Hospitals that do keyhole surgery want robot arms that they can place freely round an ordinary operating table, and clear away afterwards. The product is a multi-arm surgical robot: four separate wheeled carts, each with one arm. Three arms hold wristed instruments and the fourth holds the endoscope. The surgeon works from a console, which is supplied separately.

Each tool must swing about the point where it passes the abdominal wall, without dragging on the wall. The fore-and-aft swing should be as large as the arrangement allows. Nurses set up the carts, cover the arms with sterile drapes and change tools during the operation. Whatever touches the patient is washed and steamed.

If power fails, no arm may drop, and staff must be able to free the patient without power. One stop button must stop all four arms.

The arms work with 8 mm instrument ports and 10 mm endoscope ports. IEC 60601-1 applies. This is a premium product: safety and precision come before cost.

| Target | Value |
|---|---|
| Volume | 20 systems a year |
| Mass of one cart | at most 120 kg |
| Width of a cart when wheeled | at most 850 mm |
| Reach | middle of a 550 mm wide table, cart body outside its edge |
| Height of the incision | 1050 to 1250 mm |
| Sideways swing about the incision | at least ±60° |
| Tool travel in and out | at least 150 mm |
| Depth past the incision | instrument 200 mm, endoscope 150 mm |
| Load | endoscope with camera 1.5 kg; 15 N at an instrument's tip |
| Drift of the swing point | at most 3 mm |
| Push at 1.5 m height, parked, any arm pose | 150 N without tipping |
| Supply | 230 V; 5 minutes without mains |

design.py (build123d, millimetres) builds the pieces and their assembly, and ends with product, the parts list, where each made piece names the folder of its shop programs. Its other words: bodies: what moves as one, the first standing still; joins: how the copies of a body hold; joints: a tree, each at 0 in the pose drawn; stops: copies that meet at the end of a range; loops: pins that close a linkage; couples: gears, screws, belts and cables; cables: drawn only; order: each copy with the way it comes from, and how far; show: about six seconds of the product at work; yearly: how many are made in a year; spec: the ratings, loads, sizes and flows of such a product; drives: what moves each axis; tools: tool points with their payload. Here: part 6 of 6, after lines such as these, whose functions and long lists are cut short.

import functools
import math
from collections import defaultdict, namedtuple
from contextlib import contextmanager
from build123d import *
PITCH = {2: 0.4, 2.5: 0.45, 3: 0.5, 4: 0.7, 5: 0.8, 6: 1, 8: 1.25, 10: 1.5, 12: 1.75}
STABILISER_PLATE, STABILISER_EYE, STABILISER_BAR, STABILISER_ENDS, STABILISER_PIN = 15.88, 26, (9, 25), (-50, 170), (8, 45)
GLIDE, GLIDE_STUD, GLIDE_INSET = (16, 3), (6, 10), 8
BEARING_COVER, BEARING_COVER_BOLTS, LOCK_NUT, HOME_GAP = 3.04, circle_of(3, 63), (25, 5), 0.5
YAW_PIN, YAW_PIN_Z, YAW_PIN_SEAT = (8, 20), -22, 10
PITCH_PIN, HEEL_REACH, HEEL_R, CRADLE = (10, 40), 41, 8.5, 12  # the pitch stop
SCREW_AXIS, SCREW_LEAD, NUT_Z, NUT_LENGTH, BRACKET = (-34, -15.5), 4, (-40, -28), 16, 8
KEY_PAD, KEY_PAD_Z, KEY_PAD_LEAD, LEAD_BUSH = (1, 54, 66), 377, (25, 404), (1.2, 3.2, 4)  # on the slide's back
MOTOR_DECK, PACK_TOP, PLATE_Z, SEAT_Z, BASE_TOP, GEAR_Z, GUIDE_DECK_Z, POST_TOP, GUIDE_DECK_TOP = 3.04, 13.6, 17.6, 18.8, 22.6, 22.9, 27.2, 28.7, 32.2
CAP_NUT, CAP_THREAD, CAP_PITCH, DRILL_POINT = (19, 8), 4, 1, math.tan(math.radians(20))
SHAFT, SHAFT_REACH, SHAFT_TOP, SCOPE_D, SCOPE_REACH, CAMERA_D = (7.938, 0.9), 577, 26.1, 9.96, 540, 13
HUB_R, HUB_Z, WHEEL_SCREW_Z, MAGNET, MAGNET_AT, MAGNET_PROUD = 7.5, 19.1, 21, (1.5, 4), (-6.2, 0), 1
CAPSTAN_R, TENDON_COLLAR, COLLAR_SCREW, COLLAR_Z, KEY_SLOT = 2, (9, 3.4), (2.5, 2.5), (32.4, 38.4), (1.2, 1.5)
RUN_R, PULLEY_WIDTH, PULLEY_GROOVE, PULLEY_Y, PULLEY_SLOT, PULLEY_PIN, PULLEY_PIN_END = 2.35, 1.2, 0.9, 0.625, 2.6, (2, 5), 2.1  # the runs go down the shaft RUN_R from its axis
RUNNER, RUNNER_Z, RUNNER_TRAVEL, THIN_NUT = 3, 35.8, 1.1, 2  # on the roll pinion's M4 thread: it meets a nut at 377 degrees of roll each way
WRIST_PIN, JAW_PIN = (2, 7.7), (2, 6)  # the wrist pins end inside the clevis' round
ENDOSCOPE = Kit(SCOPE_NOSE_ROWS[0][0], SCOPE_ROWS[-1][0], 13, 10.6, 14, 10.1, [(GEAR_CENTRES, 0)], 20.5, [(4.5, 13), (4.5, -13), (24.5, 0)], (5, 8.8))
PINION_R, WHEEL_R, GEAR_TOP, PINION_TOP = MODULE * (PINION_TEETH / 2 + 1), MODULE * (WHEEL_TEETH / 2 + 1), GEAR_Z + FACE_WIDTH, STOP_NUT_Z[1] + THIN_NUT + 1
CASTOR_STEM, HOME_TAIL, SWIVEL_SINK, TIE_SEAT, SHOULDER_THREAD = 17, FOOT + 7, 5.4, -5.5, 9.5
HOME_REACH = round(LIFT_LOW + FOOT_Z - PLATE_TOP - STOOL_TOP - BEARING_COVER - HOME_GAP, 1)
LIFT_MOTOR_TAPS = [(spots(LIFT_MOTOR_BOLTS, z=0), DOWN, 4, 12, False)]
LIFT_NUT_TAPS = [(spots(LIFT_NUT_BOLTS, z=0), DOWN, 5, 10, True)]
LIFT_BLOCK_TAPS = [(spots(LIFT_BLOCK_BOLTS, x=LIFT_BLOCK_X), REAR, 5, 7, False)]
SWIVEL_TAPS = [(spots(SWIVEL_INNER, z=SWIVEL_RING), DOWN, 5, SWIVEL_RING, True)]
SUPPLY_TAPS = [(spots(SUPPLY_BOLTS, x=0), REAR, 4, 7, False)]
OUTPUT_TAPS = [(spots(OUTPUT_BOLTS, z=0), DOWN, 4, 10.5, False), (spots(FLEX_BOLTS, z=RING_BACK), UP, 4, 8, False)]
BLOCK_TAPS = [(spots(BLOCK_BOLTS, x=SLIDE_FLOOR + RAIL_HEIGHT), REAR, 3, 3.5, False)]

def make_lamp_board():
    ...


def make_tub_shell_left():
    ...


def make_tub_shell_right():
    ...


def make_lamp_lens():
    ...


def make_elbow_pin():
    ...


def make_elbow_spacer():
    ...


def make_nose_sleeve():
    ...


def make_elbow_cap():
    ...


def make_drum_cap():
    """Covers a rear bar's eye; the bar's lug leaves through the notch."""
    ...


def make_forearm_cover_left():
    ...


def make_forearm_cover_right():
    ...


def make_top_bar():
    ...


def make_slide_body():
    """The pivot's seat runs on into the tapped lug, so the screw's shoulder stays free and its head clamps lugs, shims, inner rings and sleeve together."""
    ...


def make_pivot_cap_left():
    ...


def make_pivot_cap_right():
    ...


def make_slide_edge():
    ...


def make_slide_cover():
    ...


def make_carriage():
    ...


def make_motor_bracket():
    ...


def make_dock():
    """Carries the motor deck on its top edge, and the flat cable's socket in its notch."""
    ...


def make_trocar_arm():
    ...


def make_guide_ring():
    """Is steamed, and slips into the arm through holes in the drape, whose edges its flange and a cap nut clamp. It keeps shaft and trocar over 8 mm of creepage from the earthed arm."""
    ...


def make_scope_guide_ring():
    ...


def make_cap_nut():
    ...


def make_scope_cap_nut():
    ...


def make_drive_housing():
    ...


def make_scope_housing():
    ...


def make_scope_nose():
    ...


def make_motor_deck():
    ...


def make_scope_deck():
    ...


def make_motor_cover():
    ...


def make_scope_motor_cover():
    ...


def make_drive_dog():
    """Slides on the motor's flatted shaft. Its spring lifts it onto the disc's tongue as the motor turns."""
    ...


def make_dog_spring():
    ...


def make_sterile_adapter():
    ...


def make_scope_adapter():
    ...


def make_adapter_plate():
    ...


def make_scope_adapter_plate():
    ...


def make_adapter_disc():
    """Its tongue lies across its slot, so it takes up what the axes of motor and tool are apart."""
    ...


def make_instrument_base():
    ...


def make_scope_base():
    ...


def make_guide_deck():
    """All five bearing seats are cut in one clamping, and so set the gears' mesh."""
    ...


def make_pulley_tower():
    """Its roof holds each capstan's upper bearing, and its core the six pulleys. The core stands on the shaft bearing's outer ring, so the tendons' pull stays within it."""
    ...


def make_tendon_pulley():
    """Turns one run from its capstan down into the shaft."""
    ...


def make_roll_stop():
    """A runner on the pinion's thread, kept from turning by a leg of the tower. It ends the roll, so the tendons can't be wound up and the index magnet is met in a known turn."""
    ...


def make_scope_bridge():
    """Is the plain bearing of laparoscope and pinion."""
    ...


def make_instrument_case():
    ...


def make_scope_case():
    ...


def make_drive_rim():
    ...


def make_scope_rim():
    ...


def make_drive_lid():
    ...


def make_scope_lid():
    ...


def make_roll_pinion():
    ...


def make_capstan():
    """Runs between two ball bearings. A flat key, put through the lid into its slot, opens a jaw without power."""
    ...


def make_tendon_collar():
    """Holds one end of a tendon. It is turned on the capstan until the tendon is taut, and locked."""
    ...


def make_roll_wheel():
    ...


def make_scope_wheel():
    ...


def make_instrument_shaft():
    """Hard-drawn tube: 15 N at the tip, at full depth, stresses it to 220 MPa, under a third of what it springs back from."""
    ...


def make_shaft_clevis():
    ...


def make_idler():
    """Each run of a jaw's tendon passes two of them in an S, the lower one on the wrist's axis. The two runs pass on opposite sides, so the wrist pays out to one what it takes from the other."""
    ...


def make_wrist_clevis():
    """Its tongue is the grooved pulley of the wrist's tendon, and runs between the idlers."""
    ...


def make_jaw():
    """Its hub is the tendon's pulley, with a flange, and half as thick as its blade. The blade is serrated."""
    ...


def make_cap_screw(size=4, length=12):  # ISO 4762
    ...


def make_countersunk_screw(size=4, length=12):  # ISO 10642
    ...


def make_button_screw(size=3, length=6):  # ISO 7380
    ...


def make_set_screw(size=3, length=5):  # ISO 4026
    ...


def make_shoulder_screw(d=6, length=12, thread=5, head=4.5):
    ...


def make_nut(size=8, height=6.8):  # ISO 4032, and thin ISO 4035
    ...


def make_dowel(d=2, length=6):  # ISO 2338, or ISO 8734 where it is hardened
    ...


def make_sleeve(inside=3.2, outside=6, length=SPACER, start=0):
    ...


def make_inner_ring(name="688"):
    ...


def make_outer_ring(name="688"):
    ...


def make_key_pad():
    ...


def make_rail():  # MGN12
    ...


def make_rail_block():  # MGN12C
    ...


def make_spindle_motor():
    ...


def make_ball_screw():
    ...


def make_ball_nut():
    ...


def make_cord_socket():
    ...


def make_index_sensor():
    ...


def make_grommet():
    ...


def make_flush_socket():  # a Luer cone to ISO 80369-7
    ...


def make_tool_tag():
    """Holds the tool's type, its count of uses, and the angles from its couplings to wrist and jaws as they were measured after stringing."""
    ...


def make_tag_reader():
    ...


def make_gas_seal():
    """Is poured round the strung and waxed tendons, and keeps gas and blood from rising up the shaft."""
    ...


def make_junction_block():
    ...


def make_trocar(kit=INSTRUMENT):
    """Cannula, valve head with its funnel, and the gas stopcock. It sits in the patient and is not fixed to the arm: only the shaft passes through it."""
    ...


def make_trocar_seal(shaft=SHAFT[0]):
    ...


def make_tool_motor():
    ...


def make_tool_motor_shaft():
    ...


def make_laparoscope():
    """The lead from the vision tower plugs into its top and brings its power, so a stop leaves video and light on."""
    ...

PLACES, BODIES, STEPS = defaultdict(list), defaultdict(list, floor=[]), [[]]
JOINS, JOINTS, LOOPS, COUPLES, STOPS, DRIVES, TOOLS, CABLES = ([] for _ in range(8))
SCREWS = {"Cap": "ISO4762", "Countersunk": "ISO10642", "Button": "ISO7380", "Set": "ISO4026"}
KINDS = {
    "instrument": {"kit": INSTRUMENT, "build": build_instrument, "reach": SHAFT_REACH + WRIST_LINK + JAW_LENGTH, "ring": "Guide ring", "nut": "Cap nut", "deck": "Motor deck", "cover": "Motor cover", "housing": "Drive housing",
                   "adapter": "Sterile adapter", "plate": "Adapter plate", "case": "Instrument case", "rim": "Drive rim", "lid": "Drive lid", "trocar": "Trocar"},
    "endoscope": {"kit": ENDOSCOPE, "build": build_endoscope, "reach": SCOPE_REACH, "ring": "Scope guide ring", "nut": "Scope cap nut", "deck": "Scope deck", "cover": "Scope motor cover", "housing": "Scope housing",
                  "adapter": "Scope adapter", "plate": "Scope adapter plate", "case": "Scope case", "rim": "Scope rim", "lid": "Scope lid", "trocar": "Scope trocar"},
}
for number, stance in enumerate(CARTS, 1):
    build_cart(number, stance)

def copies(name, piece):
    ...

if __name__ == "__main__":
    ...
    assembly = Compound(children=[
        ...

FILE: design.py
        *copies("Bearing 698 outer ring", make_outer_ring("698")),  # Bearing 698 outer ring
        *copies("Bearing 698 inner ring", make_inner_ring("698")),  # Bearing 698 inner ring
        *copies("Nose sleeve", make_nose_sleeve()),  # Nose sleeve
        *copies("Elbow spacer", make_elbow_spacer()),  # Elbow spacer
        *copies("Elbow pin", make_elbow_pin()),  # Elbow pin
        *copies("Nut M10", make_nut(10, 8.4)),  # Nut M10
        *copies("Elbow cap", make_elbow_cap()),  # Elbow cap
        *copies("Drum cap", make_drum_cap()),  # Drum cap
        *copies("Tub shell left", make_tub_shell_left()),  # Tub shell left
        *copies("Tub shell right", make_tub_shell_right()),  # Tub shell right
        *copies("Countersunk screw M4x10", make_countersunk_screw(4, 10)),  # Countersunk screw M4x10
        *copies("Lamp lens", make_lamp_lens()),  # Lamp lens
        *copies("Lamp board", make_lamp_board()),  # Lamp board
        *copies("Shim", make_sleeve(8, 10, 0.5)),  # Shim
        *copies("Slide body", make_slide_body()),  # Slide body
        *copies("Rail", make_rail()),  # Rail
        *copies("Rail block", make_rail_block()),  # Rail block
        *copies("Cap screw M3x8", make_cap_screw(3, 8)),  # Cap screw M3x8
        *copies("Spindle motor", make_spindle_motor()),  # Spindle motor
        *copies("Ball screw", make_ball_screw()),  # Ball screw
        *copies("Motor bracket", make_motor_bracket()),  # Motor bracket
        *copies("Carriage", make_carriage()),  # Carriage
        *copies("Ball nut", make_ball_nut()),  # Ball nut
        *copies("Grommet", make_grommet()),  # Grommet
        *copies("Lead bush", make_sleeve(*LEAD_BUSH, -LEAD_BUSH[2])),  # Lead bush
        *copies("Junction block", make_junction_block()),  # Junction block
        *copies("Countersunk screw M3x8", make_countersunk_screw(3, 8)),  # Countersunk screw M3x8
        *copies("Countersunk screw M3x10", make_countersunk_screw(3, 10)),  # Countersunk screw M3x10
        *copies("Slide cover", make_slide_cover()),  # Slide cover
        *copies("Slide edge", make_slide_edge()),  # Slide edge
        *copies("Dock", make_dock()),  # Dock
        *copies("Cord socket", make_cord_socket()),  # Cord socket
        *copies("Trocar arm", make_trocar_arm()),  # Trocar arm
        *copies("Guide ring", make_guide_ring()),  # Guide ring
        *copies("Cap nut", make_cap_nut()),  # Cap nut
        *copies("Key pad", make_key_pad()),  # Key pad
        *copies("Shoulder screw 8x30", make_shoulder_screw(8, 30, 6, 5.5)),  # Shoulder screw 8x30
        *copies("Pivot cap left", make_pivot_cap_left()),  # Pivot cap left
        *copies("Pivot cap right", make_pivot_cap_right()),  # Pivot cap right
        *copies("Top bar", make_top_bar()),  # Top bar
        *copies("Shoulder screw 6x30", make_shoulder_screw(6, 30, 5, 4.5)),  # Shoulder screw 6x30
        *copies("Shoulder screw 6x12", make_shoulder_screw(6, 12, 5, 3)),  # Shoulder screw 6x12
        *copies("Forearm cover left", make_forearm_cover_left()),  # Forearm cover left
        *copies("Forearm cover right", make_forearm_cover_right()),  # Forearm cover right
        *copies("Motor deck", make_motor_deck()),  # Motor deck
        *copies("Tool motor", make_tool_motor()),  # Tool motor
        *copies("Tool motor shaft", make_tool_motor_shaft()),  # Tool motor shaft
        *copies("Washer M3", make_sleeve(3.2, 7, 0.5)),  # Washer M3
        *copies("Dog spring", make_dog_spring()),  # Dog spring
        *copies("Drive dog", make_drive_dog()),  # Drive dog
        *copies("Motor cover", make_motor_cover()),  # Motor cover
        *copies("Index sensor", make_index_sensor()),  # Index sensor
        *copies("Tag reader", make_tag_reader()),  # Tag reader
        *copies("Drive housing", make_drive_housing()),  # Drive housing
        *copies("Button screw M3x8", make_button_screw(3, 8)),  # Button screw M3x8
        *copies("Sterile adapter", make_sterile_adapter()),  # Sterile adapter
        *copies("Adapter disc", make_adapter_disc()),  # Adapter disc
        *copies("Adapter plate", make_adapter_plate()),  # Adapter plate
        *copies("Guide deck", make_guide_deck()),  # Guide deck
        *copies("Bearing 688 outer ring", make_outer_ring("688")),  # Bearing 688 outer ring
        *copies("Bearing 688 inner ring", make_inner_ring("688")),  # Bearing 688 inner ring
        *copies("Bearing 684 outer ring", make_outer_ring("684")),  # Bearing 684 outer ring
        *copies("Bearing 684 inner ring", make_inner_ring("684")),  # Bearing 684 inner ring
        *copies("Instrument shaft", make_instrument_shaft()),  # Instrument shaft
        *copies("Roll wheel", make_roll_wheel()),  # Roll wheel
        *copies("Index magnet", make_dowel(*MAGNET)),  # Index magnet
        *copies("Set screw M2x2", make_set_screw(2, 2)),  # Set screw M2x2
        *copies("Shaft clevis", make_shaft_clevis()),  # Shaft clevis
        *copies("Idler", make_idler()),  # Idler
        *copies("Wrist clevis", make_wrist_clevis()),  # Wrist clevis
        *copies("Wrist pin", make_dowel(*WRIST_PIN)),  # Wrist pin
        *copies("Jaw", make_jaw()),  # Jaw
        *copies("Jaw pin", make_dowel(*JAW_PIN)),  # Jaw pin
        *copies("Roll pinion", make_roll_pinion()),  # Roll pinion
        *copies("Capstan", make_capstan()),  # Capstan
        *copies("Instrument base", make_instrument_base()),  # Instrument base
        *copies("Tool tag", make_tool_tag()),  # Tool tag
        *copies("Tendon collar", make_tendon_collar()),  # Tendon collar
        *copies("Set screw M2.5x2.5", make_set_screw(*COLLAR_SCREW)),  # Set screw M2.5x2.5
        *copies("Stop nut", make_nut(4, THIN_NUT)),  # Stop nut
        *copies("Roll stop", make_roll_stop()),  # Roll stop
        *copies("Pulley tower", make_pulley_tower()),  # Pulley tower
        *copies("Tendon pulley", make_tendon_pulley()),  # Tendon pulley
        *copies("Pulley pin", make_dowel(*PULLEY_PIN)),  # Pulley pin
        *copies("Gas seal", make_gas_seal()),  # Gas seal
        *copies("Instrument case", make_instrument_case()),  # Instrument case
        *copies("Drive rim", make_drive_rim()),  # Drive rim
        *copies("Drive lid", make_drive_lid()),  # Drive lid
        *copies("Flush socket", make_flush_socket()),  # Flush socket
        *copies("Countersunk screw M3x20", make_countersunk_screw(3, 20)),  # Countersunk screw M3x20
        *copies("Trocar", make_trocar()),  # Trocar
        *copies("Trocar seal", make_trocar_seal()),  # Trocar seal
        *copies("Scope guide ring", make_scope_guide_ring()),  # Scope guide ring
        *copies("Scope cap nut", make_scope_cap_nut()),  # Scope cap nut
        *copies("Scope deck", make_scope_deck()),  # Scope deck
        *copies("Scope motor cover", make_scope_motor_cover()),  # Scope motor cover
        *copies("Scope housing", make_scope_housing()),  # Scope housing
        *copies("Scope nose", make_scope_nose()),  # Scope nose
        *copies("Scope adapter", make_scope_adapter()),  # Scope adapter
        *copies("Scope adapter plate", make_scope_adapter_plate()),  # Scope adapter plate
        *copies("Laparoscope", make_laparoscope()),  # Laparoscope
        *copies("Scope bridge", make_scope_bridge()),  # Scope bridge
        *copies("Scope wheel", make_scope_wheel()),  # Scope wheel
        *copies("Scope base", make_scope_base()),  # Scope base
        *copies("Scope case", make_scope_case()),  # Scope case
        *copies("Scope rim", make_scope_rim()),  # Scope rim
        *copies("Scope lid", make_scope_lid()),  # Scope lid
        *copies("Scope trocar", make_trocar(ENDOSCOPE)),  # Scope trocar
        *copies("Scope trocar seal", make_trocar_seal(SCOPE_D)),  # Scope trocar seal
    ])

WHITE, CREAM, GREY, DARK, BLUE = "#e9e8e6", "#e9e2d2", "#8f9092", "#2b2b2d", "#1f5fd0"
AL, AL_HARD, AL_SHEET, AL_TUBE, STEEL, SHAFT_STEEL, STAINLESS = "aluminium 6061-T6", "aluminium 7075-T6", "aluminium 5052-H32", "aluminium 6063-T6", "mild steel S235", "alloy steel 42CrMo4", "stainless steel 316"
MADE = [
    ("ABS", f"{WHITE} plastic", "Base cover, Body shell"),
    ("ABS", f"{DARK} plastic", "Cap"),
    ("PA12", f"{WHITE} paint", "Shoulder shell, Tub shell left, Tub shell right, Link apron, Drum cap, Pivot cap left, Pivot cap right, Handle boss, Slide cover, Drive housing, Scope housing, Motor cover, Scope motor cover"),
    ("PA12", f"{CREAM} paint", "Fin cover, Forearm cover left, Forearm cover right"),
    ("PA12", f"{DARK} paint", "Rear panel, Socket tray, Scope nose"),
    ("PA12", f"{BLUE} paint", "Front trim, Side trim left, Side trim right, Rear trim, Slide edge"),
    ("PA12", f"{WHITE} paint", "Sterile adapter, Adapter plate, Instrument case, Scope adapter, Scope adapter plate, Scope case"),
    ("PA12", f"{BLUE} paint", "Drive rim, Scope rim"),
    ("PA12", f"{DARK} paint", "Drive lid, Scope lid"),
    ("PPSU", "#d9b36a plastic", "Instrument base, Scope base, Scope bridge, Roll stop"),
    ("PPSU", f"{BLUE} plastic", "Guide ring, Scope guide ring"),
    ("PPSU", f"{WHITE} plastic", "Cap nut"),
    ("PPSU", f"{DARK} plastic", "Scope cap nut"),
    ("PA12", "white plastic", "Cover block, Seam plate, Cap tab"),
    ("PETG", "#3fae4a plastic", "Lamp lens"),
    ("acrylic", "#151517 plastic", "Shoulder window"),
    ("acetal (POM)", "black plastic", "Collar, Adapter disc"),
    (STEEL, "dark grey paint", "Base plate, Ballast, Base weight, Ballast bar"),
    (STEEL, "zinc steel", "Bearing cover"),
    ("structural steel S355", "zinc steel", "Stop ring"),
    ("structural steel S355", "dark grey paint", "Stabiliser, Stabiliser fork"),
    (AL_TUBE, f"{GREY} paint", "Column"),
    (AL_TUBE, "aluminium", "Mast"),
    (AL_SHEET, "aluminium", "Chassis"),
    (AL, "aluminium", "Lift stool, Mast foot, Head plate, Swivel housing, Stop block, Handle block, Yaw case, Pitch case, Yaw beam, Carriage, Motor bracket, Motor deck, Scope deck"),
    (AL, "black aluminium", "Gear case, Pitch gear case, Rear cap, Dock"),
    (AL, f"{WHITE} paint", "Link side left, Link side right, Link web, Forearm, Elbow spacer, Elbow cap, Slide body"),
    (AL_HARD, f"{WHITE} paint", "Neck"),
    (AL_HARD, "aluminium", "Shoulder plate"),
    (AL_HARD, "chrome", "Rear bar, Top bar"),
    (SHAFT_STEEL, "steel", "Rotor shaft, Flexspline clamp, Elbow pin, Bar pin, Elbow sleeve, Bar sleeve, Nose sleeve"),
    ("stainless steel 303", "stainless steel", "Drive dog, Capstan, Tendon collar, Idler, Tendon pulley, Pulley tower"),
    ("stainless steel 304", "stainless steel", "Dog spring"),
    (STAINLESS, "chrome", "Handle, Trocar arm"),
    (STAINLESS, "stainless steel", "Cable tube, Guide deck"),
    ("stainless steel 420", "stainless steel", "Shaft clevis, Wrist clevis, Jaw, Roll pinion, Roll wheel, Scope wheel"),
    ("stainless spring steel 301", "blackened steel", "Instrument shaft"),
    ("FR4", "green", "Cart board, Joint board, Tool board, Lamp board"),
]


def inside_threads(specs):
    return [{"male": False, "d": size, "pitch": PITCH[size], "from": list(p), "to": list(Vector(p) + Vector(way) * depth)} for points, way, size, depth, _ in specs for p in points]


def outside_thread(d, pitch, start, end):
    return [{"male": True, "d": d, "pitch": pitch, "from": [0, 0, start], "to": [0, 0, end]}]


def inside_thread(d, pitch, start, end):
    return [outside_thread(d, pitch, start, end)[0] | {"male": False}]


# What is sold as a unit: its name, then each part with finish, grams and threads
UNITS = {
    "twin-wheel castor 60 mm, M12 stem, total lock by pedal, 80 kg": [("Castor stem", "zinc steel", 220, outside_thread(12, 1.75, 0, CASTOR_STEM)), ("Castor fork", "grey plastic", 240)],
    "screw-in glide, nylon dome 16 x 3 on a steel stud M6 x 10, 150 kg": [("Glide", "grey plastic", 3, outside_thread(GLIDE_STUD[0], PITCH[GLIDE_STUD[0]], 0, -GLIDE_STUD[1]))],
    "single wave spring washer 8.4 x 15 x 0.8, free height 1.5, 250 N at 1.2": [("Friction washer", "zinc steel", 0.8)],
    "brushless DC motor 57 mm with gearhead, 48 V 100 W, 300 rpm, 3 Nm, with Hall sensors": [("Lift motor", "black paint", 1350, inside_threads(LIFT_MOTOR_TAPS)), ("Lift motor shaft", "steel", 12)],
    "lead screw Tr20x4 with bronze flange nut, ends machined": [("Lead screw", "steel", 860, outside_thread(15, 1, -10, -22)), ("Lead nut", "bronze", 300, inside_threads(LIFT_NUT_TAPS))],
    "lock nut KM2, M15x1": [("Lock nut", "steel", 10, inside_thread(15, 1, 0, -LOCK_NUT[1]))],
    "linear guide EGR20 with two preloaded EGH20CA blocks, rail 480": [("Lift rail", "steel", 1000), ("Lift rail block", "steel", 240, inside_threads(LIFT_BLOCK_TAPS))],
    "inductive sensor M8x1, range 2 mm, 5 V NPN": [("Home sensor", "nickel", 22, outside_thread(8, 1, -HOME_REACH, HOME_TAIL))],
    "power-off tooth brake 92 mm without backlash, with flange hub and hand release, 36 V 12 W, 60 Nm": [("Swivel brake", "blackened steel", 900), ("Swivel brake hub", "steel", 240)],
    "absolute magnetic ring encoder 44 mm bore, 5 V, BiSS": [("Swivel encoder", "black aluminium", 25), ("Swivel encoder ring", "steel", 20)],
    "crossed roller bearing RU85": [("Swivel outer ring", "steel", 600), ("Swivel inner ring", "steel", 390, inside_threads(SWIVEL_TAPS))],
    "medical power supply 230 V to 48 V 400 W, fused": [("Power supply", "aluminium", 600, inside_threads(SUPPLY_TAPS))],
    "lithium battery pack 39.6 V 1.4 Ah with 48 V charger, on-off input, fuse, protection and thermistor": [("Battery", "black plastic", 420)],
    "mains inlet IEC 60320 C14 with fuses, 250 V 4 A, snap-in": [("Mains inlet", "black plastic", 25)],
    "push button 12 mm, snap-in, one make contact, 48 V 1 A": [("Push button", "black plastic", 5)],
    "panel socket M12 A-coded, 5 way": [("Link socket", "nickel", 22, outside_thread(16, 1.5, 0, 16) + inside_thread(12, 1, -8, 2))],
    "terminator plug M12 A-coded for CAN, two ways bridged": [("Loop plug", "black plastic", 9, outside_thread(12, 1, -8, 0))],
    "pull knob in an M16 bush with Bowden cable, spring return": [("Release knob", "black plastic", 30, outside_thread(16, 1.5, 0, 13))],
    "membrane key pad, four keys on a resistor ladder, self-adhesive, 3.3 V": [("Key pad", "white plastic", 5)],
    "emergency stop button 16 mm, two break contacts, 48 V 1 A": [("Stop button", "red plastic", 25, outside_thread(16, 1.5, 0, 16))],
    "handle grip 26 x 102 for 5/8 inch tube": [("Grip", "black rubber", 42)],
    "crossed roller bearing 12 x 62 x 16.5 with mounting holes": [("Output outer ring", "steel", 190), ("Output inner ring", "steel", 115, inside_threads(OUTPUT_TAPS))],
    "strain wave reducer component set, size 17, 120:1": [("Circular spline", "steel", 62), ("Flexspline", "steel", 26), ("Wave generator", "steel", 72)],
    "frameless brushless motor 48 x 22, 48 V 90 W, 0.42 Nm": [("Stator", "copper", 150), ("Magnet rotor", "steel", 52)],
    "power-off brake 44 x 11, 36 V 5 W, 0.6 Nm": [("Joint brake", "blackened steel", 80), ("Brake disc", "steel", 18)],
    "dual absolute magnetic ring encoder 44 mm, 5 V, BiSS": [("Encoder head", "green plastic", 9), ("Motor code ring", "steel", 5), ("Output code ring", "steel", 6)],
    "linear guide MGN12C, rail 240": [("Rail", "steel", 156), ("Rail block", "steel", 34, inside_threads(BLOCK_TAPS))],
    "ball screw spindle drive 8 x 4 with brushless motor 22 mm, 24 V 40 W, brake and multi-turn absolute encoder": [
        ("Spindle motor", "black paint", 120, outside_thread(12, 1, -BRACKET, 0)), ("Ball screw", "steel", 85), ("Ball nut", "steel", 22, outside_thread(12, 1, 0, 10))],
    "brushless DC motor 13 mm with gearhead, 24 V 6 W, 67:1, 0.3 Nm, with absolute encoders on motor and output": [("Tool motor", "nickel", 33, outside_thread(8, 0.75, 0, MOTOR_DECK)), ("Tool motor shaft", "steel", 1)],
    "junction block, wire to flat cable, 28 way": [("Junction block", "black plastic", 3)],
    "junction block, flat cable to wire, 22 way": [("Cord socket", "black plastic", 1)],
    "magnetic switch 3 x 10.5, TMR 0.5 mT, 5 V": [("Index sensor", "black plastic", 0.2)],
    "trocar 8 mm with valve and stopcock": [("Trocar", "stainless steel", 60), ("Trocar seal", "black rubber", 0.3)],
    "trocar 10 mm with valve and stopcock": [("Scope trocar", "stainless steel", 60), ("Scope trocar seal", "black rubber", 0.3)],
    "autoclavable video laparoscope 10 mm, 30 degrees, with LED and a socket for the tower's lead": [("Laparoscope", "blackened steel", 230)],
    "angular contact ball bearing 8 x 16 x 5, 25 degrees, stainless, non-separable": [("Bearing 688 outer ring", "stainless steel", 2.6), ("Bearing 688 inner ring", "stainless steel", 1.4)],
    "wave spring for a bearing seat of 24, 30 N at 0.7": [("Wave spring", "steel", 0.4)],
    "RFID read and write head 8 x 9, 13.56 MHz, 5 V, one data wire": [("Tag reader", "black plastic", 1)],
    "RFID tag 6 x 2.5, 13.56 MHz, autoclavable": [("Tool tag", "black plastic", 0.2)],
    "samarium cobalt magnet 1.5 x 4, for 300 C": [("Index magnet", "nickel", 0.06)],
    "stainless Luer socket ISO 80369-7 with side barb": [("Flush socket", "stainless steel", 2)],
    **{f"dowel pin ISO 8734 {d} x {length}, hardened stainless steel C1, ground": [(name, "stainless steel", round(0.025 * length, 2))] for name, (d, length) in (("Wrist pin", WRIST_PIN), ("Jaw pin", JAW_PIN), ("Pulley pin", PULLEY_PIN))},
    **{f"dowel pin ISO 8734 {d} x {length}, through-hardened steel A, ground": [(name, "steel", grams)] for name, (d, length), grams in (("Yaw stop pin", YAW_PIN, 8), ("Pitch stop pin", PITCH_PIN, 24), ("Stabiliser pin", STABILISER_PIN, 18))},
    "medical silicone sealant": [("Gas seal", "clear", 0.1)],
    "rubber grommet 8.6 for a hole of 11": [("Grommet", "black rubber", 0.5)],
    "rubber cable bush 1.2 x 4 for a hole of 3": [("Lead bush", "black rubber", 0.05)],
    "nylon spacer 3.2 x 6 x 4": [("Board spacer", "white plastic", 0.1)],
    "polymer plain bush 6 x 8 x 10": [("Pivot bush", "dark grey plastic", 0.3)],
    "ring terminal M4, earth lug": [("Earth lug", "tin", 1)],
    "serrated lock washer DIN 6798 A 4.3": [("Lock washer", "zinc steel", 0.2)],
    "shim 8 x 10 x 0.5": [("Shim", "steel", 0.1)],
    **{f"shoulder screw {d} x {length}, M{thread}": [(f"Shoulder screw {d}x{length}", "stainless steel", grams, outside_thread(thread, PITCH[thread], -length, -length - SHOULDER_THREAD))]
       for d, length, thread, grams in ((8, 30, 6, 19), (6, 30, 5, 11), (6, 12, 5, 6))},
}
STANDARD = {
    "Foot dowel": "ISO2338 4x12",
    "Washer M3": "ISO7089 M3", "Standoff": "STANDOFF M3x8", "Insert": "INSERT M3x6",
    "Nut M8": "ISO4032 M8", "Nut M10": "ISO4032 M10", "Sensor nut": "ISO4035 M8x1", "Panel nut": "ISO4035 M16x1.5", "Stop nut": "ISO4035 M4",
    **{name: f"{(SCREWS | {'Tapping': 'TAPPING'})[name.split()[0]]} {name.split()[2]}" for name in PLACES if name.split()[0] in (*SCREWS, "Tapping") and " screw " in name},
    **{name: f"BEARING {name.split()[1]}" for name in PLACES if name.startswith("Bearing") and name.endswith("ring") and name.split()[1] != "688"},
}
PIECES = {
    **{name: {"folder": name.lower().replace(" ", "_"), "material": material, "finish": finish} for material, finish, names in MADE for name in names.split(", ")},
    **{name: {"bought": sold_as, "finish": finish, "grams": grams, **({"threads": more[0]} if more else {})} for sold_as, parts in UNITS.items() for name, finish, grams, *more in parts},
    **{name: {"bought": size} for name, size in STANDARD.items()},
}
for name in ("Trocar seal", "Scope trocar seal"):
    PIECES[name]["material"] = "silicone"
for material, names in ((STAINLESS, "Set screw M2x2, Set screw M2.5x2.5, Countersunk screw M3x20, Stop nut, Insert, Flush socket"),  # what is washed and steamed with the tools
                        ("stainless steel 440C", "Wrist pin, Jaw pin, Pulley pin, Bearing 684 outer ring, Bearing 684 inner ring, Bearing 688 outer ring, Bearing 688 inner ring")):
    for name in names.split(", "):
        PIECES[name] |= {"material": material, "finish": "stainless steel"}
for name in ("Yaw stop pin", "Pitch stop pin", "Stabiliser pin"):
    PIECES[name]["material"] = "bearing steel 100Cr6"
for kind in KINDS.values():  # the threads by which made pieces screw together
    kit = kind["kit"]
    for name, face in ((kind["adapter"], kit.nose), (kind["ring"], 0)):
        PIECES[name]["threads"] = outside_thread(kit.sleeve, CAP_PITCH, face - CAP_THREAD, face + 0.5)
    PIECES[kind["nut"]]["threads"] = inside_thread(kit.sleeve, CAP_PITCH, -CAP_THREAD, 0)
PIECES["Roll pinion"]["threads"], PIECES["Roll stop"]["threads"] = outside_thread(4, PITCH[4], GUIDE_DECK_TOP, PINION_TOP), inside_thread(4, PITCH[4], 0, RUNNER)
MOVING = {joint["name"] for joint in JOINTS}


def together(seconds, **axes):
    """The trocars stay in their ports while the shafts slide and roll."""
    move = {name: value for axis, values in axes.items() for n, value in enumerate(values, 1) if (name := f"{axis.replace('_', ' ')} {n}") in MOVING}
    ports = {f"trocar {n}.{part}": -value for axis, part in (("insertion", "slide"), ("roll", "turn")) for n, value in enumerate(axes.get(axis, ()), 1)}
    return {"move": move | ports, "seconds": seconds}


product = {
    "name": "Surgical robot of four carts",
    "yearly": 20,
    "pieces": {name: PIECES[name] for name in PLACES},
    "bodies": dict(BODIES),
    "joins": JOINS,
    "joints": JOINTS,
    "stops": STOPS,
    "loops": LOOPS,
    "couples": COUPLES,
    "drives": DRIVES,
    "tools": TOOLS,
    "cables": CABLES,
    "order": STEPS[0],
    "show": [
        together(1.2, insertion=(100, 100, 96, 60), lift=(50, 60, 30, 50), swivel=(-5, -4, 1, 4)),
        together(1.2, insertion=(0, 0, 0, 0), lift=(0, 0, 0, 0), swivel=(0, 0, 0, 0)),
        together(1.4, yaw=(-26, -7, -15, 12), pitch=(-18, -5, -13, -8), insertion=(-35, -23, -16, -10), roll=(180, -180, 180, 90), wrist=(45, -25, 25), jaw=(35, 30, 30), second_jaw=(-35, -30, -30)),
        together(1.4, yaw=(14, 9, -8, 22), pitch=(-4, 10, -11, -2), insertion=(-10, -42, -34, 10), roll=(-180, 180, -180, -90), wrist=(-45, 25, -25), jaw=(0, 0, 0), second_jaw=(0, 0, 0)),
        together(1.2, yaw=(0, 0, 0, 0), pitch=(0, 0, 0, 0), insertion=(0, 0, 0, 0), roll=(0, 0, 0, 0), wrist=(0, 0, 0)),
    ],
    "spec": {"grams": 350000, "volts": 230},
}
